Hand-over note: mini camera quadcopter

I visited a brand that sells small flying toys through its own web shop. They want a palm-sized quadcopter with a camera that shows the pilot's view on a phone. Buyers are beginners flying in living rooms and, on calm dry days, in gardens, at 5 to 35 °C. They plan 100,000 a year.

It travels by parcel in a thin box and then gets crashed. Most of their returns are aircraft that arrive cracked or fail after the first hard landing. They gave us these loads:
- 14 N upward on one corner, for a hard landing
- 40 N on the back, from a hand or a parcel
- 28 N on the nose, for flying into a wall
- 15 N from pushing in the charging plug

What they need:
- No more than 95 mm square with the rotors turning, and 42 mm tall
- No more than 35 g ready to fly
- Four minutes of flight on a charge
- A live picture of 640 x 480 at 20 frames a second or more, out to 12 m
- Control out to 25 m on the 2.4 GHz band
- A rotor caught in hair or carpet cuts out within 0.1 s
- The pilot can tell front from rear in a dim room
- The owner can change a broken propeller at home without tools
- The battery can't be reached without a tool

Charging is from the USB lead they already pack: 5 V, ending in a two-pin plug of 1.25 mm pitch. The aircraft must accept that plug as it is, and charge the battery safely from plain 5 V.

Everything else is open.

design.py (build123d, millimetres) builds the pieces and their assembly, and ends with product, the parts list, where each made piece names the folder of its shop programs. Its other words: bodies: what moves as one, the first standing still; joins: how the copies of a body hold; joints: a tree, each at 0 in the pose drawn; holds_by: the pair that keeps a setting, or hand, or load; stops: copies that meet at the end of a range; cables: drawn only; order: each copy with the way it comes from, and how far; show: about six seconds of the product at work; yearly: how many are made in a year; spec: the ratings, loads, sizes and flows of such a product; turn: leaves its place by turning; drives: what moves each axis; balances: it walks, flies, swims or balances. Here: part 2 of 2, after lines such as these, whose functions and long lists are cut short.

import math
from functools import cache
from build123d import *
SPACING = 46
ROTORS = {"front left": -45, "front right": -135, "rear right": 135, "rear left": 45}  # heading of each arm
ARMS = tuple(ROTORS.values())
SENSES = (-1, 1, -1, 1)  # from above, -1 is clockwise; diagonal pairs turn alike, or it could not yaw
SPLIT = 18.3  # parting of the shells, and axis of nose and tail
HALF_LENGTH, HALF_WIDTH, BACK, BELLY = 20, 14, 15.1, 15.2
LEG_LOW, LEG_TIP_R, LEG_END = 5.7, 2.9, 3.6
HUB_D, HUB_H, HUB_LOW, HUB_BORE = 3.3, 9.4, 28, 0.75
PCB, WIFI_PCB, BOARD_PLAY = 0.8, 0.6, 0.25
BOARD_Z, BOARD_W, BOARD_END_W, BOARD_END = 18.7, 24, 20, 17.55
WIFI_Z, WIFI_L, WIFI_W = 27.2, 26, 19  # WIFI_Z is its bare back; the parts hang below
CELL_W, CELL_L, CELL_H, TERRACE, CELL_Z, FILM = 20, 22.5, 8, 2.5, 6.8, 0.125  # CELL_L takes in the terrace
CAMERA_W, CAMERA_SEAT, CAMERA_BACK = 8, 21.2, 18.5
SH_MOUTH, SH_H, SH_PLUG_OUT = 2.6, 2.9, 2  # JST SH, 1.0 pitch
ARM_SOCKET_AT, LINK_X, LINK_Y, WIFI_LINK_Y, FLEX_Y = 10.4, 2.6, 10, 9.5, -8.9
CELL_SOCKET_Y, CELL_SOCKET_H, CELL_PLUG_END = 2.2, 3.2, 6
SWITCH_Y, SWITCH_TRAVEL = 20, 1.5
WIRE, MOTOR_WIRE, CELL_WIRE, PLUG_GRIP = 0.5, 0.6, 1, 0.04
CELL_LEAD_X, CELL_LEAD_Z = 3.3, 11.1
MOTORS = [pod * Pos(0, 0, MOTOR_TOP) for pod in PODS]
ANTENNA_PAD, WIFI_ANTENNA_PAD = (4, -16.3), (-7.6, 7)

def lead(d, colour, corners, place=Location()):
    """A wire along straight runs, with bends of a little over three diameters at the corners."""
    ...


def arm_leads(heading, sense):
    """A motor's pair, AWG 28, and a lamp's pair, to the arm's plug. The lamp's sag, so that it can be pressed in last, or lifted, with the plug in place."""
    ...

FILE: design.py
def body_leads():
    low, high, out = BOARD_Z + PCB + SH_H / 2, WIFI_Z - WIFI_PCB - SH_H / 2, SH_MOUTH + SH_PLUG_OUT
    leads, bend = [], 3.3 * WIRE
    for pin, colour in ((-1, "red"), (0, "yellow"), (1, "black")):  # a loop between the boards lets the flight board be plugged in beside the shell
        x, u, rear, turn, front = pin + LINK_X, pin - LINK_X, LINK_Y + out + bend, WIFI_LINK_Y + out + bend, 2 - 0.7 * pin
        dip = high - 2 * bend - 0.15 * (pin + 1)
        leads.append(lead(WIRE, colour, [(x, LINK_Y + out, low), (x, rear, low), (x, rear, low + 2 * bend), (x, front, low + 2 * bend), (u, front, dip),
                                         (u, turn, dip), (u, turn, high), (u, WIFI_LINK_Y + out, high)]))
    level, rear = BOARD_Z - CELL_SOCKET_H / 2, CELL_L / 2 + 6.2  # a loop in the tail lets the cell stand on end, clear of its socket, while it is plugged in
    for way, colour in ((1, "red"), (-1, "black")):
        x = way * CELL_LEAD_X
        leads.append(lead(CELL_WIRE, colour, [(x, CELL_L / 2, CELL_LEAD_Z), (x, rear, CELL_LEAD_Z), (way, rear, level), (way, CELL_SOCKET_Y + CELL_PLUG_END, level)]))
    flex, back, fold = WIFI_Z - WIFI_PCB - 1, -CAMERA_BACK - 0.2, 1.32
    leads.append(lead(0.2, "orange", [(0, back, SPLIT + CAMERA_W / 2), (0, back, flex - 2 * fold), (0, -3, flex - 2 * fold), (0, -3, flex - fold), (0, -17, flex - fold), (0, -17, flex),
                                      (0, FLEX_Y - 1.75, flex)]))  # flat cable, 40 long and 6 wide behind its contacts: it is latched in its socket on the bench, and folds between the boards
    (x, y), z = ANTENNA_PAD, BOARD_Z + PCB  # two quarter-wave antennas, 31 long, of solid wire, one bent along a flank and one across the body
    leads.append(lead(WIRE, "white", [(x, y, z), (x, y, z + 1.8), (x, -11.5, z + 1.8), (11.9, -3, z + 3), (11.9, 10.5, z + 3)]))
    (x, y), z = WIFI_ANTENNA_PAD, WIFI_Z - WIFI_PCB
    leads.append(lead(WIRE, "white", [(-x, y, z), (-x, y, z - 2.8), (-x, -2, z - 2.8), (3, -2, z - 4.6), (-11.9, -2, z - 4.6)]))
    return leads


def copies(name, count):
    return [f"{name}-{k + 1}" for k in range(count)]


def made(folder, material, finish):
    return {"folder": folder, "material": material, "finish": finish}


def bought(name, material, finish, grams):
    return {"bought": name, "material": material, "finish": finish, "grams": grams}


MOTOR = "coreless brushed DC motor 0615, 3.7 V 0.9 A, 17000 rpm/V, 0.8 ohm"
CAMERA = "camera module OV2640 with JPEG encoder, run at 640 x 480, 2.8 V, 8 x 8 mm, with lens and 40 mm flat cable"
SLIDE_SWITCH = "slide switch MSK-12C02, 12 V 50 mA"
PROP_COPIES = ["Propeller CW-1", "Propeller CCW-1", "Propeller CW-2", "Propeller CCW-2"]
LAMP_COPIES = copies("Blue lamp", 2) + copies("Red lamp", 2)
BELOW, ABOVE = [0, 0, -1], [0, 0, 1]

product = {
    "name": "Mini camera quadcopter",
    "yearly": 100000,
    "pieces": {
        "Upper shell": made("upper_shell", "ABS", "white plastic"),
        "Lower shell": made("lower_shell", "ABS", "white plastic"),
        "Nose": made("nose", "ABS", "white plastic"),
        "Tail cap": made("tail_cap", "ABS", "white plastic"),
        "Foot": made("foot", "TPE", "#4a5cb8 plastic"),
        "Propeller CW": made("propeller_cw", "PP", "white plastic"),
        "Propeller CCW": made("propeller_ccw", "PP", "white plastic"),
        "Flight board": made("flight_board", "FR4", "green plastic"),
        "Wi-Fi board": made("wifi_board", "FR4", "green plastic"),
        "Cell pad": made("cell_pad", "foam", "black foam"),
        "Cell bed": made("cell_bed", "foam", "black foam"),
        "Sensor tape": made("sensor_tape", "foam", "grey foam"),
        "Sensor foam": made("sensor_foam", "foam", "black foam"),
        "Insulator": made("insulator", "PET", "clear"),
        "Motor can": bought(MOTOR, "steel", "chrome", 0.7),
        "Motor magnet": bought(MOTOR, "neodymium", "nickel", 0.6),
        "Motor bush": bought(MOTOR, "sintered bronze", "bronze", 0.01),
        "Motor end cap": bought(MOTOR, "PA6", "white plastic", 0.05),
        "Motor rotor": bought(MOTOR, "copper", "copper", 0.33),
        "Camera": bought(CAMERA, "PC", "black plastic", 0.4),
        "Camera lens": bought(CAMERA, "glass", "#10141c plastic", 0.02),
        "Cell": bought("LiPo cell 802020, 3.7 V 200 mAh 35C, with protection circuit", "aluminium", "aluminium", 5.4),
        "Blue lamp": bought("LED 3 mm short dome blue, 3 V 20 mA", "epoxy", "#3050ff plastic", 0.06),
        "Red lamp": bought("LED 3 mm short dome red, 2 V 20 mA", "epoxy", "#ff2020 plastic", 0.06),
        "Arm socket": bought("Molex Pico-EZmate socket 78171-0004, 2 A", "PA6", "black plastic", 0.06),
        "Arm plug": bought("Molex Pico-EZmate plug 78172-0004, 2 A", "PA6", "black plastic", 0.04),
        "Link socket": bought("JST SH socket SM03B-SRSS-TB, 1 A", "PA6", "#e8e0c8 plastic", 0.07),
        "Link plug": bought("JST SH plug SHR-03V-S, 1 A", "PA6", "white plastic", 0.03),
        "Cell socket": bought("BT2.0 socket, 9 A", "PA6", "#e8e0c8 plastic", 0.15),
        "Cell plug": bought("BT2.0 plug, 9 A", "PA6", "white plastic", 0.15),
        "Charge socket": bought("Molex PicoBlade socket 53261-0271, 1 A", "PA6", "#e8e0c8 plastic", 0.08),
        "Flex socket": bought("FPC socket 24 ways, 0.5 pitch", "PA6", "#e8e0c8 plastic", 0.19),
        "Power switch": bought(SLIDE_SWITCH, "steel", "nickel", 0.07),
        "Switch knob": bought(SLIDE_SWITCH, "PA6", "black plastic", 0.01),
        "Screw": {"bought": "TAPPING 1.4x5"},
    },
    "bodies": {
        "frame": ["Upper shell-1"],
        **{f"{name} rotor": [f"Motor rotor-{k + 1}", PROP_COPIES[k]] for k, name in enumerate(ROTORS)},
        "knob": ["Switch knob-1"],
    },
    "joins": [
        ["Lower shell-1", "Upper shell-1", "snap"],
        *[[can, "Upper shell-1", "press"] for can in copies("Motor can", 4)],
        *[[prop, rotor, "press"] for prop, rotor in zip(PROP_COPIES, copies("Motor rotor", 4))],
        *[[foot, "Lower shell-1", "snap"] for foot in copies("Foot", 4)],
        *[[lamp, "Upper shell-1", "press"] for lamp in LAMP_COPIES],
        ["Camera-1", "Nose-1", "glue"],
        ["Camera lens-1", "Camera-1", "glue"],
        ["Tail cap-1", "Flight board-1", "press"],
        ["Insulator-1", "Cell-1", "glue"],  # film, pads, beds and tape are self-adhesive
        *[[pad, part, "glue"] for pad in copies("Cell pad", 2) for part in ("Flight board-1", "Cell-1")],
        *[[bed, "Lower shell-1", "glue"] for bed in copies("Cell bed", 2)],
        *[["Sensor tape-1", part, "glue"] for part in ("Flight board-1", "Sensor foam-1")],
        *[[part, "Flight board-1", "solder"] for part in (*copies("Arm socket", 4), "Link socket-1", "Cell socket-1", "Charge socket-1", "Power switch-1")],
        *[[part, "Wi-Fi board-1", "solder"] for part in ("Link socket-2", "Flex socket-1")],
        *[[f"{kind} plug-{k + 1}", f"{kind} socket-{k + 1}", "press"] for kind, count in (("Arm", 4), ("Link", 2), ("Cell", 1)) for k in range(count)],  # their contacts' friction holds them
    ],
    "joints": [
        *[{"name": name, "type": "hinge", "on": "frame", "moves": f"{name} rotor", "at": [round(v, 2) for v in place.position], "axis": ABOVE} for name, place in zip(ROTORS, MOTORS)],
        {"name": "power switch", "type": "slide", "on": "frame", "moves": "knob", "at": [0, SWITCH_Y, BOARD_Z + PCB + 0.75], "axis": [-1, 0, 0], "range": [0, SWITCH_TRAVEL],
         "holds_by": ["Switch knob-1", "Power switch-1"]},  # 0 is on
    ],
    "stops": [{"joint": "power switch", "at": at, "between": ["Switch knob-1", "Power switch-1"]} for at in (0, SWITCH_TRAVEL)],
    "drives": [{"joint": name, "by": [f"Motor can-{k + 1}", f"Motor rotor-{k + 1}"], "rated": 0.0004, "peak": 0.0008, "speed": 43500 * 6, "brake": False} for k, name in enumerate(ROTORS)],
    "balances": True,
    # Rails: BAT, 3.7 V (4.2 full) from the cell, which gives 7 A: 1.8 A in hover, 3.8 A at full throttle and 6.4 A at most, by two 1 mm leads and the cell plug.
    #        The protection circuit is in the pack. The charge socket takes 5 V from a plain USB lead, damped by R25; U6 charges BAT at 0.2 A, between 5 and 45 C, and lights D5 in the tail
    #        VSW, BAT behind the power transistor Q5, which the slide switch turns on: switching off cuts the motors too.
    #        +2V5, 40 mA, from U5 on the flight board: controller U1, inertial sensor U2, radio U3, pressure sensor U4.
    #        +3V3, 280 mA in bursts and 180 mA on average, from U5 on the Wi-Fi board, whose input the step-up converter U2 holds at 3.6 V down to 2.4 V on VSW: the radio chip,
    #        and from it +2V8, 15 mA, and +1V2, 35 mA, by U3 and U4: the camera, by the flat cable.
    # Motors: 0.55 A each in hover, 0.85 A at full throttle and 1.5 A for the 20 ms of a speed change, from VSW, switched by Q1 to Q4 with flyback diodes,
    #        on the 2 A arm plugs J2 to J5, which are pinned alike: plus (red or white) on pin 2, the switched minus (blue or black) on pin 3.
    #        U1 reads the cell's current at shunt R19, and cuts a blocked rotor within 50 ms. No brakes, encoders or fans.
    #        With 0.18 ohm in the cell, full throttle gives 39,000 rpm and 48 g of thrust at 3.7 V, and 43,500 rpm and 60 g at 4.2 V.
    # Lamps: 10 mA each from VSW through a resistor, switched by Q6, on pins 1 and 4 of the same plugs.
    # Wi-Fi board: VSW, serial line and ground, 0.5 A at most, by the three wires between the link plugs.
    "cables": [wire for heading, sense in zip(ARMS, SENSES) for wire in arm_leads(heading, sense)] + body_leads(),
    "order": [
        {"put": ["Upper shell-1"]},  # it lies on its back
        {"group": "wifi", "steps": [
            {"put": ["Wi-Fi board-1"]},
            {"put": ["Link socket-2", "Flex socket-1"], "from": BELOW, "travel": 5},
            {"put": ["Link plug-2"], "from": [0, 1, 0], "travel": 6}]},
        {"group": "eye", "steps": [
            {"put": ["Nose-1"]},
            {"put": ["Camera-1", "Camera lens-1"], "from": [0, 1, 0], "travel": 10}]},
        {"put": ["@wifi"], "from": BELOW, "travel": 15},  # the flat cable is already in its socket, and the nose waits on it
        {"put": copies("Screw", 6)[4:], "from": BELOW, "travel": 20},
        {"put": ["@eye"], "from": BELOW, "travel": 15},
        {"group": "controller", "steps": [
            {"put": ["Flight board-1"]},
            {"put": [*copies("Arm socket", 4), "Cell socket-1", "Charge socket-1"], "from": BELOW, "travel": 5},
            {"put": ["Link socket-1"], "from": ABOVE, "travel": 5},
            {"put": ["Power switch-1", "Switch knob-1"], "from": ABOVE, "travel": 5},
            {"put": [*copies("Cell pad", 2), "Sensor tape-1"], "from": BELOW, "travel": 8},
            {"put": ["Sensor foam-1"], "from": BELOW, "travel": 8},
            {"put": ["Link plug-1"], "path": [[0, 3.2, 0], [0, 0, 6]]},
            {"put": ["Tail cap-1"], "from": [0, 1, 0], "travel": 10}]},
        {"put": ["@controller"], "from": BELOW, "travel": 25},
        *[{"put": [f"Motor {part}-{k + 1}" for part in ("can", "magnet", "bush", "end cap", "rotor")] + [f"Motor bush-{k + 5}"], "from": BELOW, "travel": 20} for k in range(4)],
        {"put": copies("Arm plug", 4), "from": BELOW, "travel": 4},  # each brings its lamp, which then holds the motor's leads in the arm
        {"put": LAMP_COPIES, "from": BELOW, "travel": 4},
        {"group": "supply", "steps": [
            {"put": ["Cell-1"]},
            {"put": ["Insulator-1"], "from": ABOVE, "travel": 10}]},
        {"put": ["Cell plug-1"], "path": [[0, 5.2, 0], [0, 0, -5]]},
        {"put": ["@supply"], "turn": {"at": [0, CELL_L / 2 + 3, CELL_LEAD_Z], "axis": [1, 0, 0], "angle": 90}, "from": BELOW, "travel": 3},  # it is folded down on its pads
        {"group": "belly", "steps": [
            {"put": ["Lower shell-1"]},
            {"put": copies("Cell bed", 2), "from": ABOVE, "travel": 20},
            {"put": copies("Foot", 4), "from": BELOW, "travel": 8}]},
        {"put": ["@belly"], "from": BELOW, "travel": 25},
        {"put": copies("Screw", 4), "from": BELOW, "travel": 20},
        {"put": PROP_COPIES, "from": ABOVE, "travel": 10},
    ],
    "show": [
        {"move": {"power switch": SWITCH_TRAVEL}, "seconds": 0.3},
        {"move": {"power switch": 0}, "seconds": 0.3},
        {"light": True, "seconds": 0.6},
        {"move": {name: sense * 720 for name, sense in zip(ROTORS, SENSES)}, "seconds": 1.8},
        {"move": {name: sense * 3600 for name, sense in zip(ROTORS, SENSES)}, "seconds": 3, "steady": True},
    ],
    "spec": {"size": [None, None, HUB_LOW + HUB_H], "grams": 25, "volts": 3.7, "watts": 7, "run_hours": 0.07,
             "loads": [{"on": "Lower shell-1", "newtons": 14, "way": ABOVE, "at": [SPACING / 2, -SPACING / 2, LEG_END]},  # it lands on one leg, with 50 times its weight
                       {"on": "Upper shell-1", "newtons": 40, "way": BELOW, "at": [0, 0, SPLIT + BACK]},  # a hand on its back
                       {"on": "Nose-1", "newtons": 28, "way": [0, 1, 0]},  # it flies into a wall
                       {"on": "Charge socket-1", "newtons": 15, "way": [0, -1, 0]}]},
}
